**Background**

Contractors who clean culverts, large drains and sumps now drain them and send men in to shovel silt. They want a tracked dredging robot that drives in under water, loosens the silt and sends it ashore as slurry. A small machine shop will build it to order for single customers, about 50 a year.

**Goals**

- Clear a path at least 450 mm wide in one pass, and leave no more than 20 mm of silt on a flat floor.
- Deliver 70 m³/h of slurry, with grains up to 12 mm, into a 3 inch hose up to 50 m long. Larger stones and rags must not stop the work.
- Travel at 12 m/min or more, forward and back.
- Lift the working tool clear of debris 100 mm high, with 20 kg of sludge and hose on it.
- Let the operator see ahead and behind in the dark.
- If the signal or the electric supply fails, everything stops and the tool does not drop.
- Digging parts that wear are changed on site with hand tools.

**Constraints**

- It is lowered by crane, level, through an opening of 2.0 × 0.7 m, and works in culverts 0.9 m high. Lifting points carry twice the weight.
- Mass: 350 kg at most, without oil and hoses.
- Water depth 10 m, IP68, 0 to 45 °C, with grit and silt throughout.
- The customer's power unit gives up to 85 L/min of oil at up to 16 MPa, and 24 V. It stands up to 50 m away, and the robot drags its supply lines behind it, so these must be few and light.
- The discharge hose's coupling screws onto a G3 male thread.

# The design

**What the silt and the water ask for**

At 70 m³/h the slurry runs at 4.3 m/s in the 76 mm bore of a 3 inch hose, fast enough to carry grit. The water presses on every sealed wall with 0.1 MPa. The machine weighs about 300 kg, or 2.9 kN, so its tracks can't pull much more than that before they slip.

**Where the pump goes**

A pump ashore has only the atmosphere to draw with. Fifty metres of hose cost 0.02 × 50/0.076 × 4.3²/(2 × 9.81) = 12.4 m of water, which is more than all of it. So the pump dives. On the hull it would need a flexible suction hose to a moving head; on the head itself, a short welded duct will do. It stands 190 mm behind the digging axis, between the two lift arms.

**Three oil hoses instead of eleven**

With the valves ashore, two tracks, lift, digger and pump would need ten lines and a drain. With five proportional valves on board, pressure, return and drain are enough. The valves sit on one steel manifold in a dry hull, under a bolted lid.

Oil demand is 25 cm³ × 2,200 rpm = 55 L/min for the pump, 100 × 120 = 12 for the digger and 2 × 200 × 21 = 8.4 for the tracks. That makes 75 of the 85 L/min.

**Feeding silt to the middle**

A bare suction mouth leaves set silt standing, so two augers of opposite hand cut it and carry it inward. They are 180 mm across, with 90 mm pitch on a 60 mm core. At 60 rpm each moves 0.0226 m² × 0.09 m × 3,600 = 7.3 m³/h when full; together that is a fifth of the slurry flow.

A motor on one end of the auger would make the head 265 + 138 + 297 = 700 mm wide, the whole opening. The motor therefore stands in the middle, leaning back 15 degrees, and drives both halves through 2:1 bevel gears. At its 11 MPa relief it gives 100 cm³ × 11 MPa/2π = 175 N m, or 350 at the auger before losses. About 300 of that should reach the auger, which is the drive's peak; it is rated at 200.

**Keeping rags and stones out of the pump**

The duct has a mouth on each side of the gear case, behind a curved sieve with three slots of 12.5 × 116 mm. Together the slots open 8,700 mm², 1.7 times the pump's 80 mm eye. They run the way the auger turns, with no cross bar for a rag to hang on, and each auger's paddle and first flight sweep them every second.

The 150 mm impeller is open toward a wear plate. The volute's tongue stands about 14 mm from its rim at that plate and 13 at the vanes' roots. Rim speed is 17.3 m/s, good for roughly 17.3²/(2 × 9.81) = 15 m of head. The hose takes 12 m of that with clear water.

**Lifting the head**

The pump fills the middle, so two cylinders pull on two box arms. Bore is 40, rod 25 and stroke 68 mm, which gives -10 to +25 degrees. The lever is shortest with the head down: 90 mm. At 16 MPa the pair gives 2 × 12.3 kN × 0.090 m = 2,200 N m. The head, estimated at 97 kg, with its 20 kg load needs at most 117 × 9.81 × 0.278 = 320 N m even if all of it hung at the auger's axis. The rest breaks the head out of set silt.

The pistons end the travel both ways, so stall force stays inside the cylinders. Pins are hardened stainless steel, and the arms turn on bronze bushes.

**Tracks and their motors**

Each 150 mm belt runs round a 12-tooth sprocket with 60 mm links: 0.72 m a turn, or 15 m/min at 21 rpm. A 200 cm³ orbital motor drives it directly. At its rated 270 N m the pull is 270/0.1146 = 2.4 kN a track, more than half the weight, so the tracks slip before the motors lack torque.

The two motors stand back to back. Each is 153 mm long, and its mounting face lies 158 mm from the centreline, which leaves 10 mm between them.

**A dry hull at 10 m**

Laser-cut 4 mm plate, bent and welded, suits 50 hulls a year; pressing dies would not pay. Its floor is 522 × 475 mm. Unsupported, it would see at least 0.3 × 0.1 × 475²/4² = 420 MPa, and S235 yields at 235. Two keels 45 mm deep cut the widest strip to 184 mm: 0.1 × 184²/(2 × 4²) = 106 MPa.

The lid's rim is faced and grooved after welding, so that its joints leave no step under the O-ring. Its bolt holes are blind. A float switch reports oil or water inside, and a check valve lets out the oil of a burst hose.

**Steels, castings and bought parts**

Plates are S235, or S355 for the hull's rear wall and for most of those that pins, tracks and digging load. Sprockets, cutting edge and wear plate are 450 HB steel. Only three pieces need a foundry: volute, impeller and the pump's bearing housing. Volute and impeller are 42CrMo4, machined and then hardened. White iron would last longer in grit, but is hard to machine.

Motors, cylinders, valves, gears, belts, bearings, seals, lamps and cameras are bought. One lamp and one camera look each way.

**Hoses and cables**

A tail boom holds the supply lines 430 mm behind the belts and 0.73 m up, so that the robot doesn't reverse onto them. One cable brings 24 V and signals. At 8.7 A, 50 m of 4 mm² copper loses 0.44 Ω × 8.7 = 3.8 V, and the 12 V coils still work on what is left.

The loops to the head are tight. They need a tight-bend hose with least radii of 40 to 70 mm by size.

**Assembly and service**

The hull is welded and its rim machined before boom and brackets go on. Each bracket and each arm is reamed or bored by itself, then welded on over an alignment bar. Valves and electrics follow through the hatch, then the track units with eight M10 each, the finished head on its pins, and last pods, lid and track guards.

Auger cores are slotted along one side. With the grille, cross bolts, end cap and stub out, a worn half lifts off while the gearbox stays.

The cutting edge hangs under the shroud's lip on six M8 socket screws. They go into threads in the blade and end flush with its underside, as nuts would hang below it and wear away in the grit. It goes on after the head is welded.

**Check against the brief**

- Path: met, 512 mm blade.
- Silt left: met by geometry, 13 mm, as the skids run that far below the blade.
- 70 m³/h over 50 m: to be tested. Some 3 m of head remain for the outflow's 0.9 m, the sieves, lift above the water and thick slurry. If that falls short, the pump must turn faster: the spare 10 L/min allow about 2,600 rpm.
- Grains of 12 mm: met, with 12.5 mm slots. Long slivers can still pass lengthwise. Slots of 14 mm would open 9,740 mm² instead of 6 × 12.5 × 116 = 8,700, but a 14 mm stone that slipped through would be a tight fit at the tongue. Each volute's tongue is ground until a 13 mm gauge passes it. Keeping rags and larger stones moving is to be tested.
- Travel: speed met, 15 m/min. The drag of the supply lines and discharge hose has yet to be worked out against the tracks' grip under water, where the robot weighs less.
- Debris: met, 128 mm under the head's lowest point, with the 20 kg.
- View both ways: met; its range in muddy water is to be tested.
- Safe stop: spools centre without current and load checks hold the head; if the signal fails, the station must unload the power unit; to be tested.
- Wear parts on site: met for the augers and the cutting edge, which are bolted on; the skids are part of the welded end plates and need a welder, so missed there. They must become bolted shoes that run at the same height, which keeps the 13 mm. With the head at -10 degrees their toes reach 30 mm below the tracks, so shape and bolting have to be worked out for digging as well as sliding.
- Opening: met, 1,640 mm long with the head raised and 595 wide.
- Culvert: met by the robot, 794 mm high at the coupler plate. The discharge hose leaves upward and must bend back below 0.9 m, which is to be tested.
- Mass: about 300 kg and up to 50 of ballast, an estimate; to be weighed.
- Hoisting: two eyes at 3.8 kN each with 50 kg of ballast and some 37 of oil and hoses, 3,800/(22 × 8) = 22 MPa in bearing; the eyes' welds and their bending under slanting slings are still to be calculated, and the proof load to be tested. Level is missed slightly: the robot hangs up to 5 degrees nose down. The eyes must move over the centre of gravity, with the ballast named below and the head set for lowering; weighing gives their place and proof load.
- Depth, IP68 and temperature: stress met, 106 MPa in the floor and 0.45 × 0.1 × 308²/6² = 119 in the lid, against 235; sealing and the temperature range to be tested.
- Oil: flow met, 75 of 85 L/min. What 50 m of hose each way leaves of the 16 MPa, above all with cold oil, isn't shown; it decides the hoses' bore.
- 24 V: met, 20 V arrive and a warm coil needs 16.
- G3: met, it is cut on the discharge stub.

Some weak spots are accepted, but not the first two. With the head raised, the robot may tip onto its skids on a downslope of about 10 degrees, or 3 with the 20 kg, so it goes downhill head low. Stern ballast must keep it on its tracks; its weight is to be worked out for the steepest slope it will meet, within the 50 kg still free. A track motor's key sees 220 MPa when both belts slip under 50 kg of ballast, but 440 at the motor's 400 N m peak. That is too much for a C45 key: before release the tracks' 14.5 MPa port reliefs must be set lower, or the shafts splined like the auger motor's. The lift has no position sensor. Large plates are deburred by hand.

**Open points**

The model that follows doesn't have the ballast, the moved eyes, the bolted shoes or the lower track reliefs (or splined shafts) yet: no release without them.

design.py (build123d, millimetres) builds the pieces and their assembly, and ends with product, the parts list, where each made piece names the folder of its shop programs. Its other words: bodies: what moves as one, the first standing still; joins: how the copies of a body hold; joints: a tree, each at 0 in the pose drawn; stops: copies that meet at the end of a range; loops: pins that close a linkage; couples: gears, screws, belts and cables; followers: pushed along until they touch; cables: drawn only; order: each copy with the way it comes from, and how far; show: about six seconds of the product at work; digs: goes into the ground; yearly: how many are made in a year; spec: the ratings, loads, sizes and flows of such a product; drives: what moves each axis; tools: tool points with their payload. Part 1 of 6:

FILE: design.py
"""Tracked hydraulic pipeline dredging robot. X points forward from the sprocket axis, Y to the left, Z up from the floor."""

import math

from build123d import *


SIDES, NAMES = (1, -1), ("left", "right")
X, Y, Z = Vector(1, 0, 0), Vector(0, 1, 0), Vector(0, 0, 1)
BASE = (Align.CENTER, Align.CENTER, Align.MIN)
HANG = (Align.CENTER, Align.CENTER, Align.MAX)

# ---------------------------------------------------------------- standard sizes
PITCH = {3: 0.5, 4: 0.7, 5: 0.8, 6: 1, 8: 1.25, 10: 1.5, 12: 1.75, 16: 2}  # ISO metric coarse
TAP_DRILL = {3: 2.5, 4: 3.3, 5: 4.2, 6: 5, 8: 6.8, 10: 8.5, 12: 10.2, 16: 14, 9.73: 8.8, 13.16: 11.8, 16.66: 15.25, 20.96: 19, 26.44: 24.5}
CLEAR = {3: 3.4, 4: 4.5, 5: 5.5, 6: 6.6, 8: 9, 10: 11}
HEXAGON = {6: (10, 4, 5.2), 8: (13, 5.3, 6.8), 10: (16, 6.4, 8.4), 16: (24, 10, 14.8)}  # ISO 4017 and 4032: flats, head, nut
SOCKET = {3: (5.5, 2.5), 4: (7, 3), 5: (8.5, 4), 6: (10, 5), 8: (13, 6), 10: (16, 8)}  # ISO 4762: head, key
BUTTON_HEAD = {5: (9.5, 2.75, 3), 6: (10.5, 3.3, 4)}  # ISO 7380: head across and high, key
KEY = {6: (6, 3.5, 2.8), 8: (7, 4, 3.3), 10: (8, 5, 3.3)}  # DIN 6885 by width: height, depth in shaft, depth in hub
SPLINE_MODULE, SPLINE_TEETH, SPLINE_ANGLE, SPLINE_TOOTH, SPLINE_PLAY = 1.6, 14, 30, 3.15, 0.1  # DIN 5482 25 x 22
SPLINE_SHAFT, SPLINE_HUB = (21.2, 24.5), (22, 25)  # its minor and major diameters
G18, G14, G38, G12, G34, G1 = 9.73, 13.16, 16.66, 20.96, 26.44, 33.25  # ISO 228 pipe threads G1/8 to G1
G_PITCH = {G18: 0.907, G14: 1.337, G38: 1.337, G12: 1.814, G34: 1.814, G1: 2.309}
NOMINAL_BORE = {G14: 6, G38: 8, G12: 12, G34: 19}
G3, G3_PITCH = 87.88, 2.309  # ISO 228 G3
HOSE = {G14: (17, 17, 28, 13), G38: (22, 19, 32, 14), G12: (27, 27, 38, 21), G34: (32, 34, 42, 28)}  # by thread: flats, ferrule across and long, hose across
STUD = {G18: 8, G14: 12, G38: 12, G12: 14, G34: 16}  # ISO 1179 and DIN 3852: length of studs and plugs
PORT_DEPTH = {g: math.ceil(length + 2 * G_PITCH[g]) for g, length in STUD.items()}  # their ports are tapped two pitches deeper
CONE_THREAD, NUT_LONG = 10, 18  # hose ends: the thread that a swivel nut takes, and the nut
GLAND_PITCH, SEAL_WASHER_T = 1.5, 1.5
FIT, WIDE_FIT = 0.03, 0.08  # taken off a shaft or spigot that slides in; the second over 120 across
CLIP_D, CLIP_W = 55, 2.15  # DIN 472 groove in a 52 bore
# DIN 471 circlips: 15 x 1 on the roller axles, 20 x 1.2 on the idler axles
ROLLER_CLIP_T = 1  # ring thickness
ROLLER_CLIP_LUG = 3.6  # height of the lugs, across the ring
ROLLER_CLIP_B = 2.2  # ring's width opposite the gap
ROLLER_CLIP_HOLE = 1.7  # plier holes
ROLLER_CLIP_WIDE = 3.4  # width of a lug, along the ring
ROLLER_CLIP_GROOVE = 14.3  # groove diameter
ROLLER_CLIP_GAP = 3.3  # gap between the lugs, fitted
IDLER_CLIP_T = 1.2  # ring thickness
IDLER_CLIP_LUG = 4  # height of the lugs, across the ring
IDLER_CLIP_B = 2.6  # ring's width opposite the gap
IDLER_CLIP_HOLE = 2  # plier holes
IDLER_CLIP_WIDE = 4  # width of a lug, along the ring
IDLER_CLIP_GROOVE = 19  # groove diameter
IDLER_CLIP_GAP = 3.6  # gap between the lugs, fitted
CLIP_GROOVE = {15: (ROLLER_CLIP_GROOVE, 1.1), 20: (IDLER_CLIP_GROOVE, 1.3)}  # DIN 471 by shaft: groove across and wide
CUP_SEAT = 61.96  # 62 P7, for the cup of a 30206
GRIP = 0.014  # on a shaft under a bearing that turns with it: k6
AXLE_GRIP, WHEEL_GRIP = 0.01, 0.02  # on the fixed axles, k6, and off the seats in rollers and idlers, N7
CORD, GROOVE_DEEP, GROOVE_W, CORNER_SEAT = 2, 1.6, 2.65, 2.8  # O-rings round spigots: in a groove, or in a 45 degree corner under a flange
DRILL_POINT, CENTRE_HOLE = 118, (3.5, 3)
SQUEEZE = 0.85  # what is left of a flat gasket's thickness under its screws
FACE_GROOVE = {2.5: (3.4, 1.9), 5: (6.6, 3.8)}  # ISO 3601-2, for an O-ring between faces that close metal to metal; by cord: width, depth
B6004, B6202, B6205, SEAL_W = (20, 42, 12), (15, 35, 11), (25, 52, 15), 7  # ball bearings, and the width of DIN 3760 seals

# ---------------------------------------------------------------- tracks
TRACK_Y, TRACK_W, LINK, LINKS, TEETH = 190, 150, 60, 28, 12
PITCH_R = LINK * TEETH / (2 * math.pi)
WHEELBASE = LINK * (LINKS - TEETH) / 2
WHEEL_R, CARCASS, LUG_H, LUG_RAKE, LUG_PHASE, LUG_ROOT, LUG_FLANK_R = 108, 16, 24, 22, 14, 4, 34
LUG_STATIONS = [(TRACK_W / 2, 8, 24), (42, 9, 25), (30, 11, 27), (22, 14.5, 29.5)]  # from the belt's middle: half a lug's tip and root
RAIL_DROP = 5  # two rails run round beside the windows, so far under the lugs' tips, and close the pockets
AXLE_Z = WHEEL_R + CARCASS + LUG_H
WINDOW_L, WINDOW_W, GUIDE_H, GUIDE_W = 30, 16, 12, 10  # tooth windows and guide lugs of the belt
DISC_T, TOOTH_R, TOOTH_FOOT, TOOTH_TIP = 12, 121, 22, 9  # sprocket and idler
TOOTH_PHASE = math.degrees((LINK / 2 - LUG_PHASE) / PITCH_R)
HUB_PILOT, HUB_FLANGE, HUB_BOLT_R, HUB_LONG = 56, 102, 41, 43
LIGHTENING_D, LIGHTENING_R = 36, 76
BEAM_GAP, BEAM_END, INNER_T, OUTER_T, GUIDE_T, PACKER_T = 74, 434, 10, 6, 6, 5  # track beam
BEAM_IN, BEAM_OUT = TRACK_Y - BEAM_GAP / 2, TRACK_Y + BEAM_GAP / 2
MOTOR_FACE = BEAM_IN + PACKER_T
INNER_START, OUTER_START, BEAM_LOW, BEAM_HIGH = 70, 105, -90, 56  # distances from the axle
ROLLER_D, ROLLER_WAIST, ROLLER_W, ROLLER_X = 72, 46, BEAM_GAP - 2, (150, 240, 330)
ROLLER_Z = ROLLER_D / 2 - WHEEL_R
FORK_H, FORK_T, FORK_GAP, FORK_BACK, FORK_HEAD_T, SLIDE_H = 44, 8, 56, 340, 12, 45  # idler fork
# From each end of a fixed axle inward: dirt guard, its gap, seal on a shoulder of its own, grease room with the circlip, bearing
DIRT_D, DIRT_T, DIRT_GAP, DIRT_GRIP, GREASE_ROOM, ROLLER_SEAL_D, IDLER_SEAL_D = 51, 2.5, 0.5, 0.03, 2.5, 40, 47
SEAL_BACK = DIRT_T + 2 * DIRT_GAP + SEAL_W
GUIDE_START, NUT_PLATE_X, NUT_PLATE_T, TENSION_L, TAKE_UP = 135, 268, 16, 100, (-30, 10)
SPANNER_X, SPANNER_WAY = NUT_PLATE_X - 36, (64, 76)  # the way in to the tension screw and its nut
GUARD_Y, GUARD_T, GUARD_HALF_H, GUARD_HALF_L, GUARD_STRAIGHT, GUARD_LIP, GUARD_MITRE = 290, 4, 81, 331, 264, 21, 11
CHEVRON_TIPS, CHEVRON_BACK, CHEVRON_NOTCH, CHEVRON_H = (225, 293), 43, 21, 42
GUARD_BOLTS = [(-110, 43), (110, 43), (-87, -13), (87, -13)]  # from the guard's middle
STANDOFF_D, STANDOFF_L, STANDOFF_THREAD = 20, GUARD_Y - GUARD_T - BEAM_OUT - OUTER_T, 16
# Orbital motor, 4-bolt SAE A face: pilot 82.55, holes on 106.4, shaft 25 with an 8 mm key or a DIN 5482 spline.
MOTOR_PILOT, MOTOR_PILOT_H, MOTOR_PCD, MOTOR_FLANGE, MOTOR_FLANGE_T = 82.55, 8, 106.4, 98, 14
MOTOR_D, MOTOR_SHAFT, MOTOR_SHOULDER, MOTOR_TIP, MOTOR_SPLINE = 88, 25, 13, 55, 28
RATING_PLATE, MOTOR_PLUG, TIE_BOLTS, TIE_BOLT_R, TIE_BOLT_HEAD = (18, 32), 19, 7, 33, 14
MOTOR_PORT_X, MOTOR_PORT_Y, MOTOR_PORT_Z = 48, 18, -62
AUGER_MOTOR_L, TRACK_MOTOR_L, TRACK_MOTOR_TURN, MOTOR_PLATE_T = 138, 153, 25, 10
CROSS_X, CROSS_W, CROSS_WALL, CROSS_FLANGE_T, CROSS_BOLT = (165, 360), 60, 4, 10, (47, 16)  # chassis
CROSS_HALF = BEAM_IN - INNER_T - CROSS_FLANGE_T
LEG_T, LEG_FOOT, LEG_TOP = 10, 66, 92
KEEL_T, KEEL_H = 8, 45  # two bars under the floor, which bear the water's pressure and the head's moment

# ---------------------------------------------------------------- hull: the corners of its inside, left half
HULL_T, HULL_BEND_R, HULL_HALF, FLOOR_Z, WAIST_Z, TOP_Z = 4, 5, 261, 323, 424, 516
RIM_BACK, RIM_FRONT, RIM_HALF, RIM_W, RIM_H, RIM_TOP = -64, 384, 172, 36, 22, 524
TOP_REAR, TOP_FRONT = Vector(RIM_BACK, RIM_HALF, TOP_Z), Vector(RIM_FRONT, RIM_HALF, TOP_Z)
WAIST_REAR, WAIST_FRONT = Vector(-48, HULL_HALF, WAIST_Z), Vector(367, HULL_HALF, WAIST_Z)
CHIN_REAR, CHIN_FRONT = Vector(-89, HULL_HALF, 357), Vector(424, HULL_HALF, 341)
FOOT_REAR, FOOT_FRONT = Vector(-69, HULL_HALF, FLOOR_Z), Vector(406, HULL_HALF, FLOOR_Z)
NOSE_X, NOSE_Z, BROW_Y, BROW_Z, STERN_Z = 460, 377, 206, 450, 440
CHEEK_LAP, CHEEK_GAP = 3, 0.2  # a half-open corner weld: the bow reaches under each cheek
LID_T, LID_OVER, LID_PITCH = 6, 2, (83, 77)
HULL_CORD, CORD_BEND, LID_RING = 5, 15, (394, 288)  # O-rings under lid and manifold: cord, corners, and the lid's length and width
LID_X = (RIM_BACK + RIM_FRONT) / 2
LID_BOLTS = [((i - 2.5) * LID_PITCH[0], (j - 2) * LID_PITCH[1]) for i in range(6) for j in range(5) if i in (0, 5) or j in (0, 4)]
RIM_THREAD = 12
LUG_T, LUG_Y, LUG_X, LUG_HOLE, LUG_EYE = 8, 178, 352, 22, (6, 42)  # it hangs within 5 degrees of level on these two eyes
LUG_SMALL_HOLES = (6, 22)  # diameter, and distance from the eye
STERN_LUG_Y, STERN_LUG_L, STERN_LUG_FOOT, STERN_LUG_H = 104, 107, 361, (74, 48)  # they fend the rear pods off a manhole's wall; heights at root and tip
BOOM_RISE, BOOM_Z, BOOM_L, BOOM_HALF, BOOM_DEEP, BOOM_T, BOOM_BEND_R = 35, 362, 590, 35, 59, 5, 6
RIB_T, RIB_DEEP, RIB_HALF, RIB_Z = 6, 30, 190, 430  # inside the rear wall, behind the boom's root
RELIEF_AT = (152, 392)
BOOM_STAY = (218, 44)  # along the boom, above its web
COUPLER_PLATE, COUPLER_Z = (200, 104, 4), 40
# Oil ports through the walls: thread, y, z.
FRONT_PORTS = {"pump A": (G12, -74, 445), "pump B": (G12, 84, 398), "drain": (G14, 84, 457)}
BOW_PORTS = {"auger A": (G38, 128, 352), "auger B": (G38, 40, 352), "lift A": (G14, -88, 352), "lift B": (G14, -120, 352)}
REAR_PORTS = {"pressure": (G34, -68, 480), "return": (G34, 76, 480), "drain": (G14, -17, 482)}
COUPLER_PORTS = {"pressure": (G34, -70, COUPLER_Z), "return": (G34, 70, COUPLER_Z), "drain": (G14, 70, 84)}
FRONT_GLANDS, REAR_GLANDS, MAIN_GLAND, COUPLER_GLAND = (118, 476), (116, 478), (20, 482), (0, 58)

# ---------------------------------------------------------------- pods: sealed lamps on the left, cameras in the same cups on the right
FRONT_CUP, REAR_CUP = (61, 47, 72, 61, 12), (56, 35, 68, 59, 28)  # the cup across and long, its step across, the whole length, the pivot from the back
POD_RIM, POD_RIM_T, POD_FLARE, POD_BOSS, POD_BOSSES, PIVOT_THREAD = 90, 2.5, 3, 10, 68, 7
POD_WALL, POD_FLOOR, GLASS_D, GLASS_T, GLASS_SINK = 2, 20, 64, 5, 1.5
POD_NIPPLE_X, POD_NIPPLE = -17, (9, 6)  # the lead leaves low in the back: flats, length
STIRRUP_T, STIRRUP_W, STIRRUP_TIP, STIRRUP_H, STIRRUP_R = 2, 15, 11, 59, 2
BASE_D, BASE_T = 82, 2
SHELF_T, SHELF_W, FRONT_POD = 8, 40, Vector(345, 240, 527)  # where the stirrup's foot lies
TAB_W, REAR_POD = 22, Vector(-78, 160, 531)

# ---------------------------------------------------------------- lift
PIVOT, ANCHOR, EYE = Vector(598, 0, 324), Vector(548, 0, 460), Vector(843, 0, 324)
LIFT_RANGE = (-10, 25)
ARM_Y, ARM_W, ARM_T, ARM_COVER_T, KNUCKLE_R, EAR_R, EAR_BLEND = 178, 40, 6, 4, 34, 20, 15
BRACKET_T, BRACKET_GAP, BRACKET_EAR_R, BRACKET_TOP, BRACKET_LOW, BRACKET_TOP_T, BRACKET_TOP_END = 8, 44, 22, 463, 303, 5, 520
BRACKET_FRONT = [(500, BRACKET_TOP), (536, 478), (568, 452), (559, 420), (569, 382), (602, 356), (615, 338)]
BRACKET_WINDOW = [(462, 430), (510, 430), (540, 391), (510, 352), (462, 352), (484, 391)]
BRACKET_TOP_HOLES = [(444, 0, 14), (482, 12, 7), (482, -12, 7)]
ARM_TOP, ARM_SWEEP_R = [(20, 27), (75, -12), (232, -12)], 150  # from the pivot
ARM_BELLY = [(140, -132), (84, -120), (26, -78), (-24, -24)]
BRACKET_TIE, BRACKET_TIE_BACK = (30, 15), 60  # the bar between a bracket's plates, behind the pivot
ARM_ROOF, ARM_SOLE = [(14, 21), (73, -17), (212, -36)], [(-15, -31), (70, -108), (135, -128)]
ARM_PIN, CYLINDER_PIN, BOSS_D, BUSH_D, BUSH_L, BUSH_LIP, PIN_PLAY = 25, 20, 50, 32, 18, 1.5, 0.15  # boss and bushes
BORE, ROD, BARREL_D, BARREL_L, CLOSED, STROKE, EYE_D = 40, 25, 50, 251, 274, 68, 36  # the pistons end the lift both ways
CYLINDER_PORTS, PORT_BOSS, TEE_H, TALL_ELBOW, PUMP_ELBOW = (55, 196), 33, 60, 65, 70

# ---------------------------------------------------------------- head: its own X points forward, its Z along both motors
AUGER, HEAD_LEAN = Vector(840, 0, 188), 15
HEAD_HALF, END_T, END_R = 265, 8, 108
END_SKID, END_TOE, END_NOSE, END_BROW = (-34, -122), (99, -166), (118, -16), (25, 153)  # from the auger's axis
END_EAR = [(7, 145), (0, 120), (-30, 103)]
SHROUD_R, SHROUD_T, SHROUD_LIP, SHROUD_FROM, SHROUD_TO, DUCT_FROM = 100, 4, 115, 250, 75, 246  # angles from the front, over the top
EDGE_W, EDGE_T, EDGE_OUT, EDGE_LAND, EDGE_BEVEL = 55, 8, 20, 2, 25  # the blade under the lip
EDGE_PLAY, EDGE_BOLTS = 1, [(20, (k - 2.5) * 92) for k in range(6)]  # its play at each end plate; bolts from the lip's front edge
GRILLE_RIB = (5, 20)  # behind the grille's lower edge
GRILLE_T, SLOT_W, SLOT_L, SLOT_PITCH, SLOT_ROWS = 3, 14, 38, (25, 46), 19
GRILLE_PITCH, GRILLE_EDGE, GRILLE_SIDE, GRILLE_BAR, GRILLE_BAR_T = 99, 12, 118, 26, 6
PEDESTAL, PEDESTAL_WALL, PEDESTAL_PLATE, PEDESTAL_FOOT, PEDESTAL_TOP = (100, 120), 5, 10, 86, 228
PEDESTAL_FOOT_W, PEDESTAL_TOP_T = PEDESTAL[1] + 2, 18
STRUT_T, STRUT_BACK, STRUT_TOP, STRUT_HOLE, STRUT_HOLES = 6, 5, 206, 6, [(18, 193), (48, 193)]
DUCT_T, DUCT_HALF, DUCT_BACK, DUCT_KNEE = 4, 128, -240, -20
DUCT_SHOULDER, DUCT_TAPER, DUCT_LAP = -120, 30, 3  # behind the shoulder its cheeks close in, to clear the tracks
# The duct has a mouth on each side of the gear case, where the auger delivers. A sieve over each keeps out what the pump can't pass
SIEVE_T, SIEVE_ACROSS, SIEVE_FROM, SIEVE_TO = 6, (62, 152), 249, 120
SIEVE_Y, SIEVE_MIDDLE, SIEVE_SLOT_L, SIEVE_SLOTS, SIEVE_PITCH, DUCT_MOUTH = 97, 204, 116, 3, 22, (126, 60)
SIEVE_SLOT_W = 12.5  # narrower than the gap at the volute's tongue
SIEVE_SCREWS = [(126, 72), (243, 144), (190, 144)]  # angle and y
WIPER_T, WIPER_GAP, WIPER_SIDE_GAP = 10, 2, 3  # a paddle on each auger sweeps its sieve, and the case's cover, at these distances
CAP_D, CAP_H, CAP_SPIGOT, CAP_BOLT_R, CAP_TURN = 88, 27, 57, 35, 33
CAP_SEAM = (11, 1.1, 0.6)  # the line between housing and cover, which are turned as one: height, width, depth
CAP_FLOAT = 1.5  # round its spigot and bolts: the cap finds its place on the auger and is then bolted tight
# Bevel gearbox and auger
MODULE, PINION_TEETH, WHEEL_TEETH, FACE, BACKLASH = 3.5, 18, 36, 21, 0.4
CASE_R, CASE_BORE, CASE_HALF, CASE_SCREW_R, CARTRIDGE_D = 78, 132, 50, 71.5, 76
CASE_PLUG_ANGLE, OIL_PLUG_L = 135, 8  # from the motor's side toward the front: fill and drain
VENT_Z, VENT_RIM, VENT_NOTCH = 218, 78, (6, 3)  # the case's vent, above the coupling; the cartridge's rim is turned down and notched for it
COVER_T, COVER_RIM, COVER_CONE, COVER_L, COVER_NOSE, COVER_SPIGOT, COVER_SINK = 6, 12, 27, 35, 56, 7, 10.5  # coned, with its screws sunk
COVER_SEAL_D = 47
SLINGER_D, SLINGER_T, SLINGER_SKIRT, SLINGER_GAP = 64, 5, 7, 1  # turns with the shaft and laps over the cover's nose
COVER_SHIM, PINION_SHIM, CARTRIDGE_SHIM = 0.5, 0.5, 1  # as drawn; the fitter picks them for bearings and backlash, the pinion's depth, and end play
CASE_FACE, COVER_GROOVE, CARTRIDGE_LOW, CARTRIDGE_GROOVES = CASE_HALF - COVER_SHIM, -5, 72, (76, 211.5)
TAPER_T, TAPER_CUP = 17.25, 14  # 30206
CUP_SHOULDER, CAGE_ROOM = 54, 2  # its abutment: the shoulder's bore, and the room for the cage behind the cup
COVER_RIB = (TAPER_T + CAGE_ROOM + SEAL_W, COVER_L - SEAL_W)  # between a cover's two seals
PINION_NOSE, PINION_BACK, PINION_BEARINGS, PINION_TOP, WHEEL_HUB = 45, 76, (80, 114), 171, -10
SHAFT_D, SHAFT_HALF, WHEEL_SEAT = 30, 138, 38
CORE_D, CORE_FROM, CORE_TO, CROSS_BOLTS = 60, 93, 254, (120, 215)
CORE_SLOT, CORE_SLOT_W, CORE_SLOT_R = 148, SHAFT_D + 0.2, 8  # open to one side, so that a worn auger lifts off the output shaft
AUGER_D, AUGER_PITCH, FLIGHT_T, FLIGHT_FROM, FLIGHTS = 180, 90, 8, 97, 3  # half turns
AUGER_TURN = 13.5 * 360 / WHEEL_TEETH  # a gap of the wheel faces the pinion, and the cores' slots the shroud
STUB_FROM, STUB_SHOULDER, STUB_HOLE = 195, 270, 12  # the wide hole lets the stub float along the axis

# ---------------------------------------------------------------- slurry pump
PUMP_X, SEAT_Z, SEAT_T, WEAR_T, INLET = -190, 50, 10, 4, 80  # DN80
VOLUTE_R, VOLUTE_STEP, VOLUTE_WALL, VOLUTE_H, VOLUTE_ROOF, DRAFT = 90, 2, 8, 68, 12, 1.5
VOLUTE_SHOULDER, TONGUE_R = 22, 6
OUTLET, OUTLET_BORE, OUTLET_ROOM, OUTLET_BOSS, OUTLET_H, OUTLET_SEAT = (90, -92), 78, 82, 104, 82, 18
RAMP_X = (VOLUTE_R, 103)  # under the outlet a 45 degree ramp turns the flow up: its foot, inside and outside
RAMP_TOE, TOE_PAD = 4, (12, 6)  # inside, an upright toe walls the O-ring's groove, and where that turns a pad, across and high
STUB_D, STUB_WALL, STUB_L, STUB_SEAT = 88.9, 5, 105, 88  # DN80 pipe
STUB_GRIP, STUB_THREAD, STUB_RELIEF, LOCK_Z, LOCK_GROOVE, LOCK_TURN = 0.1, 22, (84.5, 5), 9, (83, 6.2), 72  # three screws lock it in the volute
VOLUTE_EARS = [(80, 80), (14, 113), (-66, 95), (-118, 0), (-76, -95), (48, -140)]  # the last holds the outlet down
EAR_D, EAR_H, VOLUTE_CORD = 24, 11, 2.5
REGISTER, HOUSING_FLANGE, HOUSING_BOLT_R, HOUSING_H, HOUSING_D, HOUSING_PLATE, HOUSING_SPOT = 90, 140, 58, 208, 84, 14, 20
DIAMOND_R, DIAMOND_BOLT_R, GEAR_PILOT = 64, 48, 63
BUTTRESS = [(12, 60, 36), (70, 62, 36), (88, 76, 44), (112, 70, 40), (122, 62, 26), (180, 46, 22)]  # the rib on each side: height, reach, width
PUMP_BEARINGS, PUMP_SHAFT_TOP = (41, 123), 166  # above the housing's foot
SEAL_HEAD_H, SEAT_CUP_H, SEAT_BORE, SEAT_THROAT, SEAL_CONE = 18, 8, 44, 32, (68, 52)  # mechanical seal; its room widens downward to shed grit
OIL_ROOM, LIP_SEAL_D, BACKING_T = (38, 6), 42, 1  # between the mechanical seal and the bearings' own seal
IMPELLER_SHIM = 1  # as drawn; it backs the seal's spring, and thicker ones take up wear
IMPELLER_D, VANES, VANE_T, VANE_H, IMPELLER_GAP, IMPELLER_HUB = 150, 4, 8, 44, 1, (26, 64)
GEAR_FLANGE_T, DRIVE_CASE, DRIVE_NECK = 12, 78, (46, 64)  # pump motor: flange, square bearing case, and the heights between which it necks in
DRIVE_BODY, DRIVE_BODY_X, DRIVE_TOP = (68, 64, 20), 6, 168  # its barrel: depth, width, corners
DRIVE_PAD, DRIVE_PAD_AT, DRAIN_BOSS, DRAIN_AT = (22, 50), (0, 108), 24, (44, 78)
PORT_BLOCK, PORT_BLOCK_X, BLOCK_PORT, GAUGE_X = (58, 80, 28), -3, (9, 19), -17
STANDPIPE_OUT, STANDPIPE_H, STANDPIPE_D = 24, 188, 12

# ---------------------------------------------------------------- valves and electrics
MANIFOLD_X, MANIFOLD = 78, (286, 124, 82)
STATIONS = {"pump": 40, "lift": 102, "auger": 150, "left": 198, "right": 246}
STATION_PORT = {"pump": G12, "lift": G14, "auger": G38, "left": G18, "right": G18}
PORT_DROP, PORT_SHIFT, TRACK_PORT_Y, GALLERY_D, SUPPLY_D, SLANT = 20, {"pump": -4}, 35, 17.5, 17, 10
GALLERIES, SUPPLY_X = {"P": (-11, 42), "T": (14, 20)}, 222  # y, z; each has its G3/4 port in the nearer side
MANIFOLD_BOLTS, FLOOR_PORT_D = [(x, s * 45) for x in (20, 108, 174, 266) for s in SIDES], 27  # they draw the floor flat against the block
MANIFOLD_RING = (MANIFOLD[0] - 14, MANIFOLD[1] - 14)  # one O-ring round all the holes in the floor
FACE_03 = {"P": (10.4, 0), "T": (-10.4, 0), "A": (0, -8.75), "B": (0, 8.75), "screws": [(15.5, -21.5), (-15.5, -21.5), (16.25, 19), (-16.25, 19)]}  # ISO 4401-03
FACE_05 = {"P": (-16.7, 0), "T": (9.5, 23.8), "A": (-1.6, -10.3), "B": (-1.6, 10.3), "screws": [(a * 23, b * 27) for a in SIDES for b in SIDES]}  # ISO 4401-05, by its T1
SANDWICH_H, VALVE_H, BIG_VALVE_H = 40, 50, 70
VOLTS, COIL_VOLTS, VALVE_WATTS, PUMP_WATTS = 24, 12, 20, 36
BOX, BOX_WALL, BOX_FLOOR, BOX_X, BOX_EAR, POST_H, BOX_LID_T = (96, 150, 68), 9, 5, 24, (26, 86), 27, 5  # under the hatch, so that it opens in place
POST_D, POST_THREAD = 16, 13
BOX_GASKET_T, BOX_GLAND_Z, BOX_SCREWS = 1, 49, [(s * x, s * y) for s in SIDES for x, y in ((43.5, -45), (43.5, 0), (43.5, 45), (22, 70.5), (-22, 70.5))]
BOARD, BOARD_HOLES, BOARD_LIFT = (72, 124, 1.6), [(a * 31, b * 57) for a in SIDES for b in SIDES], 6
PROBE_AT, PROBE_L, PROBE_FLOAT, PLUG_H = (-32, -86), 25, (19, 16), 7
PLUGS = {"rear lamp": (-26, 47), "left": (-14, 47), "auger": (0, 47), "lift": (14, 47), "front lamp": (26, 47), "supply": (24, 11),
         "rear camera": (-22, -47), "right": (-6, -47), "pump": (7, -47), "front camera": (22, -47), "probe": (-29, -2)}  # where each cable meets the board


# ================================================================ places
def frame(origin, z, x=None):
    return Plane(origin=origin, z_dir=z, x_dir=x).location


def polar(r, degrees):
    return r * math.cos(math.radians(degrees)), r * math.sin(math.radians(degrees))


def ring_of(r, count, start=0):
    return [polar(r, start + 360 * k / count) for k in range(count)]


def mirrored(point, side):
    return Vector(point.X, side * point.Y, point.Z)


def xz(point):
    return point.X, point.Z


def upright(y, t, at=Vector()):
    """A plate drawn in side view, left and right, from y outward."""
    return [frame((at.X, face, at.Z), -Y, X) for face in (y + t, -y)]


def axle(side, x, y, z):
    """Z points outward."""
    return frame((x, side * y, z), Y * side, X)


def facet_frame(corners):
    """The plane of a flat hull plate, with Z pointing out of the hull."""
    a, b, c = corners[:3]
    normal = (b - a).cross(c - a).normalized()
    return Plane(origin=a, x_dir=b - a, z_dir=normal * math.copysign(1, normal.dot(a - Vector(LID_X, 0, WAIST_Z))))


def in_plane(corners, x, z):
    """The point of a facet that lies at x and z."""
    n = facet_frame(corners).z_dir
    return Vector(x, corners[0].Y - (n.X * (x - corners[0].X) + n.Z * (z - corners[0].Z)) / n.Y, z)


def facet_pair(corners):
    """One flat plate on the left, and the same turned over on the right."""
    p = facet_frame(corners)
    return [p.location, frame(mirrored(p.origin + p.z_dir * HULL_T, -1), -mirrored(p.z_dir, -1), mirrored(p.x_dir, -1))]


def first_leg(section, a=X, b=Z, origin=Vector()):
    """A bent plate whose section is drawn on the axes a and b."""
    (a0, b0), (a1, b1) = section[:2]
    return frame(origin + a * a0 + b * b0, b * (a1 - a0) - a * (b1 - b0), a * (a1 - a0) + b * (b1 - b0))


def wall_port(low, high, y, z):
    """On the outside of a sloping wall; Z points out, X up the slope."""
    up = (Vector(high.X, 0, high.Z) - Vector(low.X, 0, low.Z)).normalized()
    out = Vector(up.Z, 0, -up.X) * math.copysign(1, low.X)
    return frame(Vector(low.X, y, low.Z) + up * ((z - low.Z) / up.Z) + out * HULL_T, out, up)


BROW = Vector(RIM_FRONT + (NOSE_X - RIM_FRONT) * (TOP_Z - BROW_Z) / (TOP_Z - NOSE_Z), BROW_Y, BROW_Z)
NOSE = in_plane([WAIST_FRONT, CHIN_FRONT, BROW], NOSE_X, NOSE_Z)
STERN = in_plane([TOP_REAR, WAIST_REAR, CHIN_REAR], CHIN_REAR.X, STERN_Z)
FRONT_CHEEK, FRONT_GUSSET, REAR_CHEEK = [WAIST_FRONT, CHIN_FRONT, NOSE, BROW], [TOP_FRONT, WAIST_FRONT, BROW], [TOP_REAR, WAIST_REAR, CHIN_REAR, STERN]
FLOOR_SECTION = [xz(p) for p in (NOSE, FOOT_FRONT, FOOT_REAR, CHIN_REAR)]
REAR_SECTION = [xz(p) for p in (CHIN_REAR, STERN, TOP_REAR)]
SIDE_SECTION = [(RIM_HALF, TOP_Z), (HULL_HALF, WAIST_Z), (HULL_HALF, FLOOR_Z)]
GUARD_SECTION = [(GUARD_T - GUARD_LIP, GUARD_HALF_H - GUARD_T), (0, GUARD_HALF_H - GUARD_T), (0, GUARD_T - GUARD_HALF_H),
                 (GUARD_T - GUARD_LIP, GUARD_T - GUARD_HALF_H)]
BOOM_SECTION = [(BOOM_HALF, BOOM_DEEP), (BOOM_HALF, 0), (-BOOM_HALF, 0), (-BOOM_HALF, BOOM_DEEP)]
STIRRUP_LEG = STIRRUP_H - STIRRUP_T + STIRRUP_TIP / 2
STIRRUP_SECTION = [(POD_BOSSES / 2, STIRRUP_LEG), (POD_BOSSES / 2, 0), (-POD_BOSSES / 2, 0), (-POD_BOSSES / 2, STIRRUP_LEG)]


def front_port(y, z):
    return wall_port(NOSE, TOP_FRONT, y, z)


def bow_port(y, z):
    return wall_port(FOOT_FRONT, NOSE, y, z)


def rear_port(y, z):
    return wall_port(STERN, TOP_REAR, y, z)


def pod_bosses(z):
    return [frame((0, s * POD_BOSSES / 2, z), Y * s, X) for s in SIDES]


RELIEF = wall_port(CHIN_REAR, STERN, *RELIEF_AT)
FRONT_WALL = front_port(0, NOSE_Z) * Pos(0, 0, -HULL_T)
BOOM_WAY, BOOM_UP = Vector(-polar(1, BOOM_RISE)[0], 0, polar(1, BOOM_RISE)[1]), Vector(polar(1, BOOM_RISE)[1], 0, polar(1, BOOM_RISE)[0])
BOOM_ROOT = Vector(CHIN_REAR.X - HULL_T, 0, BOOM_Z)
BOOM_END = BOOM_ROOT + BOOM_WAY * BOOM_L - X * (BOOM_T * BOOM_UP.X)
COUPLER = frame(BOOM_END - Z * 10, X, Y)  # Z points to the hull
LID = Pos(LID_X, 0, RIM_TOP)
VALVE_BLOCK = Pos(MANIFOLD_X, 0, FLOOR_Z)
ELECTRICS = Pos(BOX_X, 0, FLOOR_Z + POST_H)
HEAD_UP, HEAD_FORWARD = Vector(-polar(1, HEAD_LEAN)[1], 0, polar(1, HEAD_LEAN)[0]), Vector(polar(1, HEAD_LEAN)[0], 0, polar(1, HEAD_LEAN)[1])
HEAD = frame(AUGER, HEAD_UP, HEAD_FORWARD)
AUGER_MOTOR = HEAD * Pos(0, 0, PEDESTAL_TOP) * Rot(0, 180, 0)
PINION = HEAD * Rot(0, 0, 90)
GEAR_CASE = frame(AUGER, Y, HEAD_UP)
OUTPUT = GEAR_CASE * Rot(0, 0, AUGER_TURN)
VOLUTE = HEAD * Pos(PUMP_X, 0, SEAT_Z + SEAT_T + WEAR_T)
HOUSING = VOLUTE * Pos(0, 0, VOLUTE_H)
PUMP_MOTOR = HOUSING * Pos(0, 0, HOUSING_H)
GRILLE_WAY = Vector(END_NOSE[0] - END_BROW[0], 0, END_NOSE[1] - END_BROW[1])
GRILLE_L = round(GRILLE_WAY.length)
GRILLE = frame(AUGER + Vector(END_BROW[0], 0, END_BROW[1]), GRILLE_WAY.cross(Y), GRILLE_WAY)  # X runs down the slope
GRILLE_TOP_BOLTS = [(GRILLE_EDGE, (k - 2.5) * GRILLE_PITCH) for k in range(6)]
GRILLE_BOLTS = GRILLE_TOP_BOLTS + [(GRILLE_SIDE, s * 2.5 * GRILLE_PITCH) for s in SIDES]
STROKE_WAY = (EYE - ANCHOR).normalized()
ROD_OUT = (EYE - ANCHOR).length - CLOSED
CYLINDERS = [frame(ANCHOR + Y * (s * ARM_Y), STROKE_WAY.cross(Y), STROKE_WAY) for s in SIDES]
TRACK_MOTORS = [axle(s, 0, MOTOR_FACE, AXLE_Z) * Rot(0, 0, -s * TRACK_MOTOR_TURN) for s in SIDES]
SPROCKETS = [axle(s, 0, MOTOR_FACE, AXLE_Z) * Rot(0, 0, -s * TOOTH_PHASE) for s in SIDES]
IDLERS = [axle(s, WHEELBASE, TRACK_Y, AXLE_Z) for s in SIDES]
ROLLERS = [axle(s, x, TRACK_Y, AXLE_Z + ROLLER_Z) for s in SIDES for x in ROLLER_X]
AUGERS = [frame(AUGER, Y * s, HEAD_UP) * Rot(0, 0, s * AUGER_TURN) for s in SIDES]
COVERS = [frame(AUGER + Y * (s * CASE_HALF), Y * s, HEAD_UP) for s in SIDES]
CAPS = [axle(s, AUGER.X, HEAD_HALF, AUGER.Z) * Rot(0, 0, -s * CAP_TURN) for s in SIDES]
POD_FEET = [frame(mirrored(FRONT_POD, s), Z, X) for s in SIDES] + [frame(mirrored(REAR_POD, s), -X, Z) for s in SIDES]
POD_CUPS = {"Front lamp": FRONT_CUP, "Front camera": FRONT_CUP, "Rear lamp": REAR_CUP, "Rear camera": REAR_CUP}
POD_PIVOTS = [frame((foot * Pos(0, 0, STIRRUP_H)).position, way, Z) for foot, way in zip(POD_FEET, (X, X, -X, -X))]
PODS = {name: pivot * Pos(0, 0, -cup[4]) for (name, cup), pivot in zip(POD_CUPS.items(), POD_PIVOTS)}
MOTOR_BOLTS = ring_of(MOTOR_PCD / 2, 4, 45)
HUB_BOLTS = ring_of(HUB_BOLT_R, 4, 45)
COVER_SCREWS = ring_of(CASE_SCREW_R, 8, 22.5)
CAP_BOLTS = ring_of(CAP_BOLT_R, 4)
HOUSING_BOLTS = ring_of(HOUSING_BOLT_R, 4, 45)
DIAMOND_BOLTS = ring_of(DIAMOND_BOLT_R, 4)
CROSS_BOLT_HOLES = [(a * CROSS_BOLT[0], b * CROSS_BOLT[1]) for a in SIDES for b in SIDES]
BEAM_BOLTS = [(x + a, b) for x in CROSS_X for a, b in CROSS_BOLT_HOLES]
MOTOR_PLATE_BOLTS = ring_of(MOTOR_PCD / 2, 4, 45 + TRACK_MOTOR_TURN)
TRACK_PORTS = [(STATIONS[name], s * TRACK_PORT_Y) for name in ("left", "right") for s in SIDES]
FLIP = Rot(180, 0, 0)


# ================================================================ features that many pieces share
def outline(points):
    """A closed outline; a third number rounds that corner."""
    with BuildSketch() as sketch:
        area = sum(p[0] * q[1] - q[0] * p[1] for p, q in zip(points, [*points[1:], points[0]]))
        Polygon(*[p[:2] for p in (points if area > 0 else points[::-1])], align=None)
        for x, y, *radius in points:
            if radius:
                fillet(sketch.vertices().sort_by_distance((x, y, 0))[0], radius[0])
    return sketch.sketch


def turned(section):
    """A round body about Z from its section, as (diameter, z); a third number chamfers that corner."""
    corners = [Vector(p[0] / 2, p[1]) for p in section]
    points = []
    for k, p in enumerate(section):
        here, neighbours = corners[k], (corners[k - 1], corners[(k + 1) % len(corners)])
        points += [here + (other - here).normalized() * p[2] for other in neighbours] if len(p) > 2 else [here]
    with BuildPart() as body:
        with BuildSketch(Plane.XZ):
            add(outline([(p.X, p.Y) for p in points]))
        revolve(axis=Axis.Z)
    return body.part


def ring_groove(d, z, way, fit=FIT):
    """The corners of an O-ring's groove that lies from z upward in a spigot of d, for a section that runs up (1) or down (-1)."""
    return [(d - fit, z), (d - 2 * GROOVE_DEEP, z), (d - 2 * GROOVE_DEEP, z + GROOVE_W), (d - fit, z + GROOVE_W)][::way]


def face_groove(path, cord):
    """An O-ring's groove down from z = 0, along the edge of a sketch."""
    width, depth = FACE_GROOVE[cord]
    with BuildPart() as groove:
        with BuildSketch():
            add(Face(path.wire().offset_2d(width / 2)))
            add(Face(path.wire().offset_2d(-width / 2)), mode=Mode.SUBTRACT)
        extrude(amount=depth, dir=-Z)
    return groove.part


def point_depth(d):
    return d / 2 / math.tan(math.radians(DRILL_POINT / 2))


def drilled(d, depth):
    """A blind hole down from z = 0, with the drill's point."""
    return turned([(0, 0), (d, 0), (d, -depth), (0, -depth - point_depth(d))])


def centred(z, way):
    """The corners of a 60 degree centre hole in a shaft's end, from its rim to the axis."""
    return [(CENTRE_HOLE[0], z), (0, z - way * CENTRE_HOLE[1])]


def drill_depth(d, thread):
    return thread + 3 * {**PITCH, **G_PITCH}[d]


def tapped(d, thread):
    """A blind tapped hole down from z = 0, drilled three pitches deeper."""
    core, deep = TAP_DRILL[d], drill_depth(d, thread)
    return turned([(0, 0), (d, 0), (d, -thread), (core, -thread), (core, -deep), (0, -deep - point_depth(core))])


def keyseat(d, width, start, length):
    """A round-ended DIN 6885 seat on a shaft's +X side."""
    with BuildPart() as seat:
        with BuildSketch(Plane.YZ.offset(d / 2 - KEY[width][1])):
            with Locations((0, start + length / 2)):
                SlotOverall(length, width, rotation=90)
        extrude(amount=KEY[width][0])
    return seat.part


def keyway(d, width, start, end):
    """A DIN 6885 keyway on a bore's +X side."""
    with BuildPart() as way:
        with Locations((0, 0, start)):
            Box(d / 2 + KEY[width][2], width, end - start, align=(Align.MIN, Align.CENTER, Align.MIN))
    return way.part


def spline_half_angle(d, tooth):
    """Half the angle that an involute tooth spans at diameter d."""
    pitch_d, pressure = SPLINE_MODULE * SPLINE_TEETH, math.radians(SPLINE_ANGLE)
    involute = lambda a: math.tan(a) - a
    return math.degrees(tooth / pitch_d + involute(pressure) - involute(math.acos(pitch_d * math.cos(pressure) / d)))


def spline_outline(minor, major, tooth):
    """The corners of a DIN 5482 section with this tooth thickness; a gap of the shaft lies on +X."""
    flank = [(d / 2, spline_half_angle(d, tooth)) for d in (minor, (SPLINE_HUB[0] + SPLINE_SHAFT[1]) / 2, major)]
    return [polar(r, 360 * (k + 0.5) / SPLINE_TEETH - s * half) for k in range(SPLINE_TEETH) for s in SIDES for r, half in flank[::s]]


def spline_bore(start, end):
    with BuildPart() as bore:
        with BuildSketch(Plane.XY.offset(start)):
            add(outline(spline_outline(*SPLINE_HUB, SPLINE_TOOTH)))
        extrude(amount=end - start)
    return bore.part


def spline_gaps(start, end):
    """What the hob takes out of a shaft."""
    with BuildPart() as gaps:
        with BuildSketch(Plane.XY.offset(start)):
            Circle(SPLINE_HUB[1] / 2 + 1)
            add(outline(spline_outline(SPLINE_SHAFT[0], SPLINE_HUB[1], SPLINE_TOOTH - SPLINE_PLAY)), mode=Mode.SUBTRACT)
        extrude(amount=end - start)
    return gaps.part


def k_factor(t, radius):
    return 0.38 if radius <= t else 0.43 if radius <= 3 * t else 0.5


def allowance(t, radius, angle):
    return math.radians(abs(angle)) * (radius + k_factor(t, radius) * t)


def unfold(section, t, radius):
    """Where each leg's corner lies in the blank, and the bends as (x, angle, radius). The metal lies left of the section."""
    starts, bends = [0], []
    for a, b, c in zip(section, section[1:], section[2:]):
        angle = (math.degrees(math.atan2(c[1] - b[1], c[0] - b[0]) - math.atan2(b[1] - a[1], b[0] - a[0])) + 180) % 360 - 180
        setback = (radius + t * (angle > 0)) * math.tan(math.radians(abs(angle) / 2))
        tangent, length = starts[-1] + math.dist(a, b) - setback, allowance(t, radius, angle)
        bends.append((tangent + length / 2, angle, radius))
        starts.append(tangent + length - setback)
    return starts, bends


def spans(blank, x):
    """The stretches of y in which a line across the blank meets metal."""
    ys = sorted(a.Y + (b.Y - a.Y) * (x - a.X) / (b.X - a.X) for a, b in ((e @ 0, e @ 1) for e in blank.edges()) if (a.X - x) * (b.X - x) < 0)
    return list(zip(ys[::2], ys[1::2]))


def band(x0, x1, y0=-1000, y1=1000):
    return outline([(x0, y0), (x1, y0), (x1, y1), (x0, y1)])


def developed(section, legs, t, radius):
    """The blank of a bent plate; each leg is a list of corners (a, b, across). Edges cross the bends squarely."""
    starts, bends = unfold(section, t, radius)
    faces = [outline([(starts[k] + math.dist(section[k], p[:2]), p[2]) for p in leg]) for k, leg in enumerate(legs)]
    limits = [-1, *(x + s * allowance(t, r, angle) / 2 for x, angle, r in bends for s in (-1, 1)), 2000]
    with BuildSketch() as blank:
        for k, face in enumerate(faces):
            add(face & band(limits[2 * k], limits[2 * k + 1]))
        for k in range(len(bends)):
            x0, x1 = limits[2 * k + 1:2 * k + 3]
            corner = sorted(p[2] for p in legs[k] if math.dist(p[:2], section[k + 1]) < 0.01)
            widths = [spans(faces[k], x0)[0], spans(faces[k + 1], x1)[0], corner]
            add(band(x0, x1, max(w[0] for w in widths), min(w[-1] for w in widths)))
    return blank.sketch


def folded(blank, t, bends):
    """The blank, bent along lines that run parallel to Y; its first leg stays on the XY plane."""
    place, start, solids = Location(), -2000, []
    for x, angle, radius in [*bends, (2000, 0, 1)]:
        length = allowance(t, radius, angle)
        x0, x1 = x - length / 2, x + length / 2
        solids += [place * Solid.extrude(face, Z * t) for leg in [blank & band(start, x0)] if leg for face in leg.faces()]
        if angle:
            centre = Vector(x0, 0, t + radius if angle > 0 else -radius)
            steps = [x0, *sorted({round(v.X, 4) for v in blank.vertices() if x0 + 0.01 < v.X < x1 - 0.01}), x1]
            for a, b in zip(steps, steps[1:]):
                for y0, y1 in spans(blank, (a + b) / 2):
                    cut = Face(Wire.make_polygon([(x0, y0, 0), (x0, y1, 0), (x0, y1, t), (x0, y0, t)]))
                    axis = Axis(centre, -Y * angle)
                    solids.append(place * Solid.revolve(cut.rotate(axis, abs(angle) * (a - x0) / length), abs(angle) * (b - a) / length, axis))
            place, start = place * Pos(centre) * Rot(0, -angle, 0) * Pos(-centre) * Pos(-length, 0, 0), x1
    with BuildPart() as plate:
        add(solids)
    return plate.part


def strip_legs(section, half):
    return [[(*a, -half), (*b, -half), (*b, half), (*a, half)] for a, b in zip(section, section[1:])]


def wall_hole(thread):
    """The hole for a bulkhead union or gland: close enough to centre its sealing washer."""
    return math.ceil(4 * (thread + 0.2)) / 4


# ================================================================ hull
FLOOR_STARTS, FLOOR_BENDS = unfold(FLOOR_SECTION, HULL_T, HULL_BEND_R)
REAR_STARTS, REAR_BENDS = unfold(REAR_SECTION, HULL_T, HULL_BEND_R)
SIDE_BENDS = unfold(SIDE_SECTION, HULL_T, HULL_BEND_R)[1]
BOOM_STARTS, BOOM_BENDS = unfold(BOOM_SECTION, BOOM_T, BOOM_BEND_R)


def both_halves(corners):
    return [(p.X, p.Z, p.Y) for p in corners] + [(p.X, p.Z, -p.Y) for p in corners[::-1]]


def on_wall(wall, place):
    """Where a port lies on a wall's own plane."""
    point = (wall.inverse() * place).position
    return point.X, point.Y

def on_rear(y, z):
    return REAR_STARTS[1] + (z - STERN_Z) / (TOP_Z - STERN_Z) * math.dist(*REAR_SECTION[1:]), y


def blank_hull_floor():
    bow = [NOSE + Y * CHEEK_LAP, CHIN_FRONT + Y * CHEEK_LAP, FOOT_FRONT]
    legs = [both_halves(leg) for leg in (bow, [FOOT_FRONT, FOOT_REAR], [FOOT_REAR, CHIN_REAR])]
    with BuildSketch() as blank:
        add(developed(FLOOR_SECTION, legs, HULL_T, HULL_BEND_R))
        for g, y, z in BOW_PORTS.values():
            with Locations((math.dist(*FLOOR_SECTION[:2]) * (NOSE_Z - z) / (NOSE_Z - FLOOR_Z), y)):
                Circle(wall_hole(g) / 2, mode=Mode.SUBTRACT)
        for holes, d in ((MANIFOLD_BOLTS, CLEAR[8]), (TRACK_PORTS, FLOOR_PORT_D)):  # the track ports look out under the manifold
            with Locations(*[(FLOOR_STARTS[1] + FOOT_FRONT.X - MANIFOLD_X - x, y) for x, y in holes]):
                Circle(d / 2, mode=Mode.SUBTRACT)
    return blank.sketch


def make_hull_floor():
    return folded(blank_hull_floor(), HULL_T, FLOOR_BENDS)


def blank_hull_rear():
    with BuildSketch() as blank:
        add(developed(REAR_SECTION, [both_halves([CHIN_REAR, STERN]), both_halves([STERN, TOP_REAR])], HULL_T, HULL_BEND_R))
        holes = [(wall_hole(g), y, z) for g, y, z in REAR_PORTS.values()] + [(wall_hole(16), *MAIN_GLAND)]
        for d, y, z in holes + [(wall_hole(12), s * REAR_GLANDS[0], REAR_GLANDS[1]) for s in SIDES]:
            with Locations(on_rear(y, z)):
                Circle(d / 2, mode=Mode.SUBTRACT)
        with Locations((RELIEF_AT[1] - CHIN_REAR.Z, RELIEF_AT[0])):
            Circle(wall_hole(G1) / 2, mode=Mode.SUBTRACT)
    return blank.sketch


def make_hull_rear():
    return folded(blank_hull_rear(), HULL_T, REAR_BENDS)


def make_stern_rib():
    half = [(0, RIB_HALF), (8, RIB_HALF), (RIB_DEEP, RIB_HALF - 70)]
    with BuildPart() as rib:
        with BuildSketch():
            add(outline(half + [(x, -y) for x, y in half[::-1]]))
        extrude(amount=RIB_T)
    return rib.part


def blank_hull_side(side):
    legs = ([TOP_REAR, TOP_FRONT, WAIST_FRONT, WAIST_REAR], [WAIST_REAR, WAIST_FRONT, CHIN_FRONT, FOOT_FRONT, FOOT_REAR, CHIN_REAR])
    return developed(SIDE_SECTION, [[(p.Y, p.Z, -side * p.X) for p in leg] for leg in legs], HULL_T, HULL_BEND_R)


def make_left_hull_side():
    return folded(blank_hull_side(1), HULL_T, SIDE_BENDS)


def make_right_hull_side():
    return folded(blank_hull_side(-1), HULL_T, SIDE_BENDS)


def make_hull_front():
    corners = [NOSE, BROW, TOP_FRONT]
    holes = [(wall_hole(g), y, z) for g, y, z in FRONT_PORTS.values()] + [(wall_hole(12), s * FRONT_GLANDS[0], FRONT_GLANDS[1]) for s in SIDES]
    with BuildPart() as wall:
        with BuildSketch():
            add(outline([on_wall(FRONT_WALL, Pos(p)) for p in corners + [mirrored(p, -1) for p in corners[::-1]]]))
            for d, y, z in holes:
                with Locations(on_wall(FRONT_WALL, front_port(y, z))):
                    Circle(d / 2, mode=Mode.SUBTRACT)
        extrude(amount=HULL_T)
    return wall.part


def facet(corners):
    with BuildPart() as plate:
        with BuildSketch():
            add(outline([on_wall(facet_frame(corners).location, Pos(p)) for p in corners]))
        extrude(amount=HULL_T)
    return plate.part


def make_front_cheek():
    return facet([WAIST_FRONT, *[low + (high - low).normalized() * CHEEK_GAP for low, high in ((CHIN_FRONT, WAIST_FRONT), (NOSE, BROW))], BROW])


def make_front_gusset():
    return facet(FRONT_GUSSET)


def make_rear_cheek():
    return facet(REAR_CHEEK)


# The rim's bars lie along X, top face at z = 0, outer edge toward +Y. Blind holes keep the water out.
# The welded rim is faced and grooved as one, so that its four joints leave no step under the O-ring.
SIDE_RIM_L, END_RIM_L = RIM_FRONT - RIM_BACK, 2 * (RIM_HALF - RIM_W)
SIDE_RIM_OUT, END_RIM_OUT = RIM_HALF - RIM_W / 2, (SIDE_RIM_L - RIM_W) / 2  # from the middle of the hatch
SIDE_RIM_HOLES = [(x, y - SIDE_RIM_OUT) for x, y in LID_BOLTS if y == 2 * LID_PITCH[1]]
END_RIM_HOLES = [(y, x - END_RIM_OUT) for x, y in LID_BOLTS if x == 2.5 * LID_PITCH[0] and abs(y) < 2 * LID_PITCH[1]]


def cord_path(length, width):
    with BuildSketch() as path:
        RectangleRounded(length, width, CORD_BEND)
    return path.sketch


def rim_bar(length, holes, out, ring):
    with BuildPart() as bar:
        Box(length, RIM_W, RIM_H, align=HANG)
        with Locations(*holes):
            add(tapped(8, RIM_THREAD), mode=Mode.SUBTRACT)
        with Locations((0, -out)):
            add(face_groove(cord_path(*ring), HULL_CORD), mode=Mode.SUBTRACT)
    return bar.part


def make_side_rim():
    return rim_bar(SIDE_RIM_L, SIDE_RIM_HOLES, SIDE_RIM_OUT, LID_RING)


def make_end_rim():
    return rim_bar(END_RIM_L, END_RIM_HOLES, END_RIM_OUT, LID_RING[::-1])


def make_lid():
    with BuildPart() as lid:
        with BuildSketch():
            RectangleRounded(SIDE_RIM_L + 2 * LID_OVER, 2 * RIM_HALF, 3)
            with Locations(*LID_BOLTS):
                Circle(CLEAR[8] / 2, mode=Mode.SUBTRACT)
        extrude(amount=LID_T)
    return lid.part


SHOULDER_SLOPE = math.atan2(TOP_Z - WAIST_Z, HULL_HALF - RIM_HALF)
LUG_FOOT_AT = Vector(LUG_X, 0, TOP_Z + HULL_T / math.cos(SHOULDER_SLOPE) - (LUG_Y - RIM_HALF) * math.tan(SHOULDER_SLOPE))
STERN_LUG_AT = Vector(BOOM_ROOT.X, 0, STERN_LUG_FOOT)


def make_lifting_lug():
    with BuildPart() as lug:
        with BuildSketch():
            add(outline([(-40, 0), (30, 0), (38, 44, 10), (6, 82, 12), (-16, 62, 12)]))
            with Locations(LUG_EYE):
                Circle(LUG_HOLE / 2, mode=Mode.SUBTRACT)
                with PolarLocations(LUG_SMALL_HOLES[1], 3, 90):
                    Circle(LUG_SMALL_HOLES[0] / 2, mode=Mode.SUBTRACT)
        extrude(amount=LUG_T)
    return lug.part


def make_stern_lug():
    root, tip = STERN_LUG_H
    with BuildPart() as lug:
        with BuildSketch():
            add(outline([(0, 0), (0, root), (-STERN_LUG_L, tip, 6), (-STERN_LUG_L, 0, 6)]))
        extrude(amount=LUG_T)
    return lug.part


def make_pod_shelf():
    with BuildPart() as shelf:
        with BuildSketch():
            Circle(SHELF_W / 2)
            Rectangle(FRONT_POD.Y - LUG_Y - LUG_T, SHELF_W, align=(Align.MAX, Align.CENTER))
            Circle(6 / 2, mode=Mode.SUBTRACT)  # M6
        extrude(amount=SHELF_T)
    return shelf.part


def make_pod_tab():
    low, high = rear_port(0, STERN_Z).position, rear_port(0, TOP_Z).position
    foot = low.Z + (high.Z - low.Z) * (REAR_POD.X + SHELF_T - low.X) / (high.X - low.X)  # where it meets the rear wall
    with BuildPart() as tab:
        with BuildSketch():
            Circle(TAB_W / 2)
            Rectangle(REAR_POD.Z - foot, TAB_W, align=(Align.MAX, Align.CENTER))
            Circle(6 / 2, mode=Mode.SUBTRACT)  # M6
        extrude(amount=SHELF_T)
    return tab.part


def blank_tail_boom():
    rake = BOOM_DEEP * math.tan(math.radians(BOOM_RISE))  # both ends stand upright
    flange = lambda y: [(y, 0, 0), (y, BOOM_DEEP, rake), (y, BOOM_DEEP, BOOM_L + rake + BOOM_T * BOOM_UP.X / BOOM_UP.Z),
                        (y, 0, BOOM_L + BOOM_T * BOOM_UP.X / BOOM_UP.Z)]
    web = [(BOOM_HALF, 0, 0), (-BOOM_HALF, 0, 0), (-BOOM_HALF, 0, BOOM_L), (BOOM_HALF, 0, BOOM_L)]
    with BuildSketch() as blank:
        add(developed(BOOM_SECTION, [flange(BOOM_HALF), web, flange(-BOOM_HALF)], BOOM_T, BOOM_BEND_R))
        with Locations((BOOM_DEEP - BOOM_STAY[1], BOOM_STAY[0]), (BOOM_STARTS[2] + BOOM_STAY[1], BOOM_STAY[0])):
            Circle(CLEAR[8] / 2, mode=Mode.SUBTRACT)
    return blank.sketch


def make_tail_boom():
    return folded(blank_tail_boom(), BOOM_T, BOOM_BENDS)


def spacer(d, length, thread, depth, ends):
    with BuildPart() as post:
        add(turned([(0, 0), (d, 0, 0.5), (d, length, 0.5), (0, length)]))
        with Locations(*[Pos(0, 0, length), FLIP][:ends]):
            add(tapped(thread, depth), mode=Mode.SUBTRACT)
    return post.part


def make_boom_stay():
    """The umbilical's strain rope is tied round it."""
    return spacer(POST_D, 2 * BOOM_HALF, 8, STANDOFF_THREAD, 2)


def make_coupler_plate():
    width, height, t = COUPLER_PLATE
    with BuildPart() as plate:
        with BuildSketch():
            RectangleRounded(width, height, 15, align=(Align.CENTER, Align.MIN))
            for g, y, z in [*COUPLER_PORTS.values(), (16, *COUPLER_GLAND)]:
                with Locations((y, z)):
                    Circle(wall_hole(g) / 2, mode=Mode.SUBTRACT)
        extrude(amount=t)
    return plate.part


def front_skin(z):
    """The x of the front wall's outside."""
    low, high = front_port(0, NOSE_Z).position, front_port(0, TOP_Z).position
    return low.X + (high.X - low.X) * (z - low.Z) / (high.Z - low.Z)


BRACKET_HOLES = [(0, 0, ARM_PIN), (*xz(ANCHOR - PIVOT), CYLINDER_PIN)]


def make_arm_bracket():
    chin = HULL_T * math.sqrt(2)  # the bow rises at 45 degrees
    slope = (front_skin(NOSE_Z) - front_skin(TOP_Z)) / (TOP_Z - NOSE_Z)
    nose_z = NOSE_Z + (front_skin(NOSE_Z) - NOSE_X - chin) / (1 + slope)
    edge = [(front_skin(BRACKET_TOP), BRACKET_TOP), (*BRACKET_FRONT[0], 60), *BRACKET_FRONT[1:3], *[(*p, 40) for p in BRACKET_FRONT[3:6]], BRACKET_FRONT[6],
            (PIVOT.X, BRACKET_LOW), (FOOT_FRONT.X + 26, BRACKET_LOW), (FOOT_FRONT.X + chin + 4, FLOOR_Z + 4), (front_skin(nose_z), nose_z)]
    with BuildPart() as bracket:
        with BuildSketch():
            with Locations((-PIVOT.X, -PIVOT.Z)):
                add(outline(edge))
                add(outline([(*p, 3) for p in BRACKET_WINDOW]), mode=Mode.SUBTRACT)
            for x, z, d in BRACKET_HOLES:
                with Locations((x, z)):
                    Circle(BRACKET_EAR_R)
                    Circle(d / 2, mode=Mode.SUBTRACT)
        extrude(amount=BRACKET_T)
    return bracket.part


BRACKET_TOP_START = front_skin(BRACKET_TOP - BRACKET_TOP_T)


def make_bracket_top():
    with BuildPart() as top:
        with BuildSketch():
            Rectangle(BRACKET_TOP_END - BRACKET_TOP_START, BRACKET_GAP, align=(Align.MIN, Align.CENTER))
            for x, y, d in BRACKET_TOP_HOLES:
                with Locations((x - BRACKET_TOP_START, y)):
                    Circle(d / 2, mode=Mode.SUBTRACT)
        extrude(amount=BRACKET_TOP_T)
    return top.part
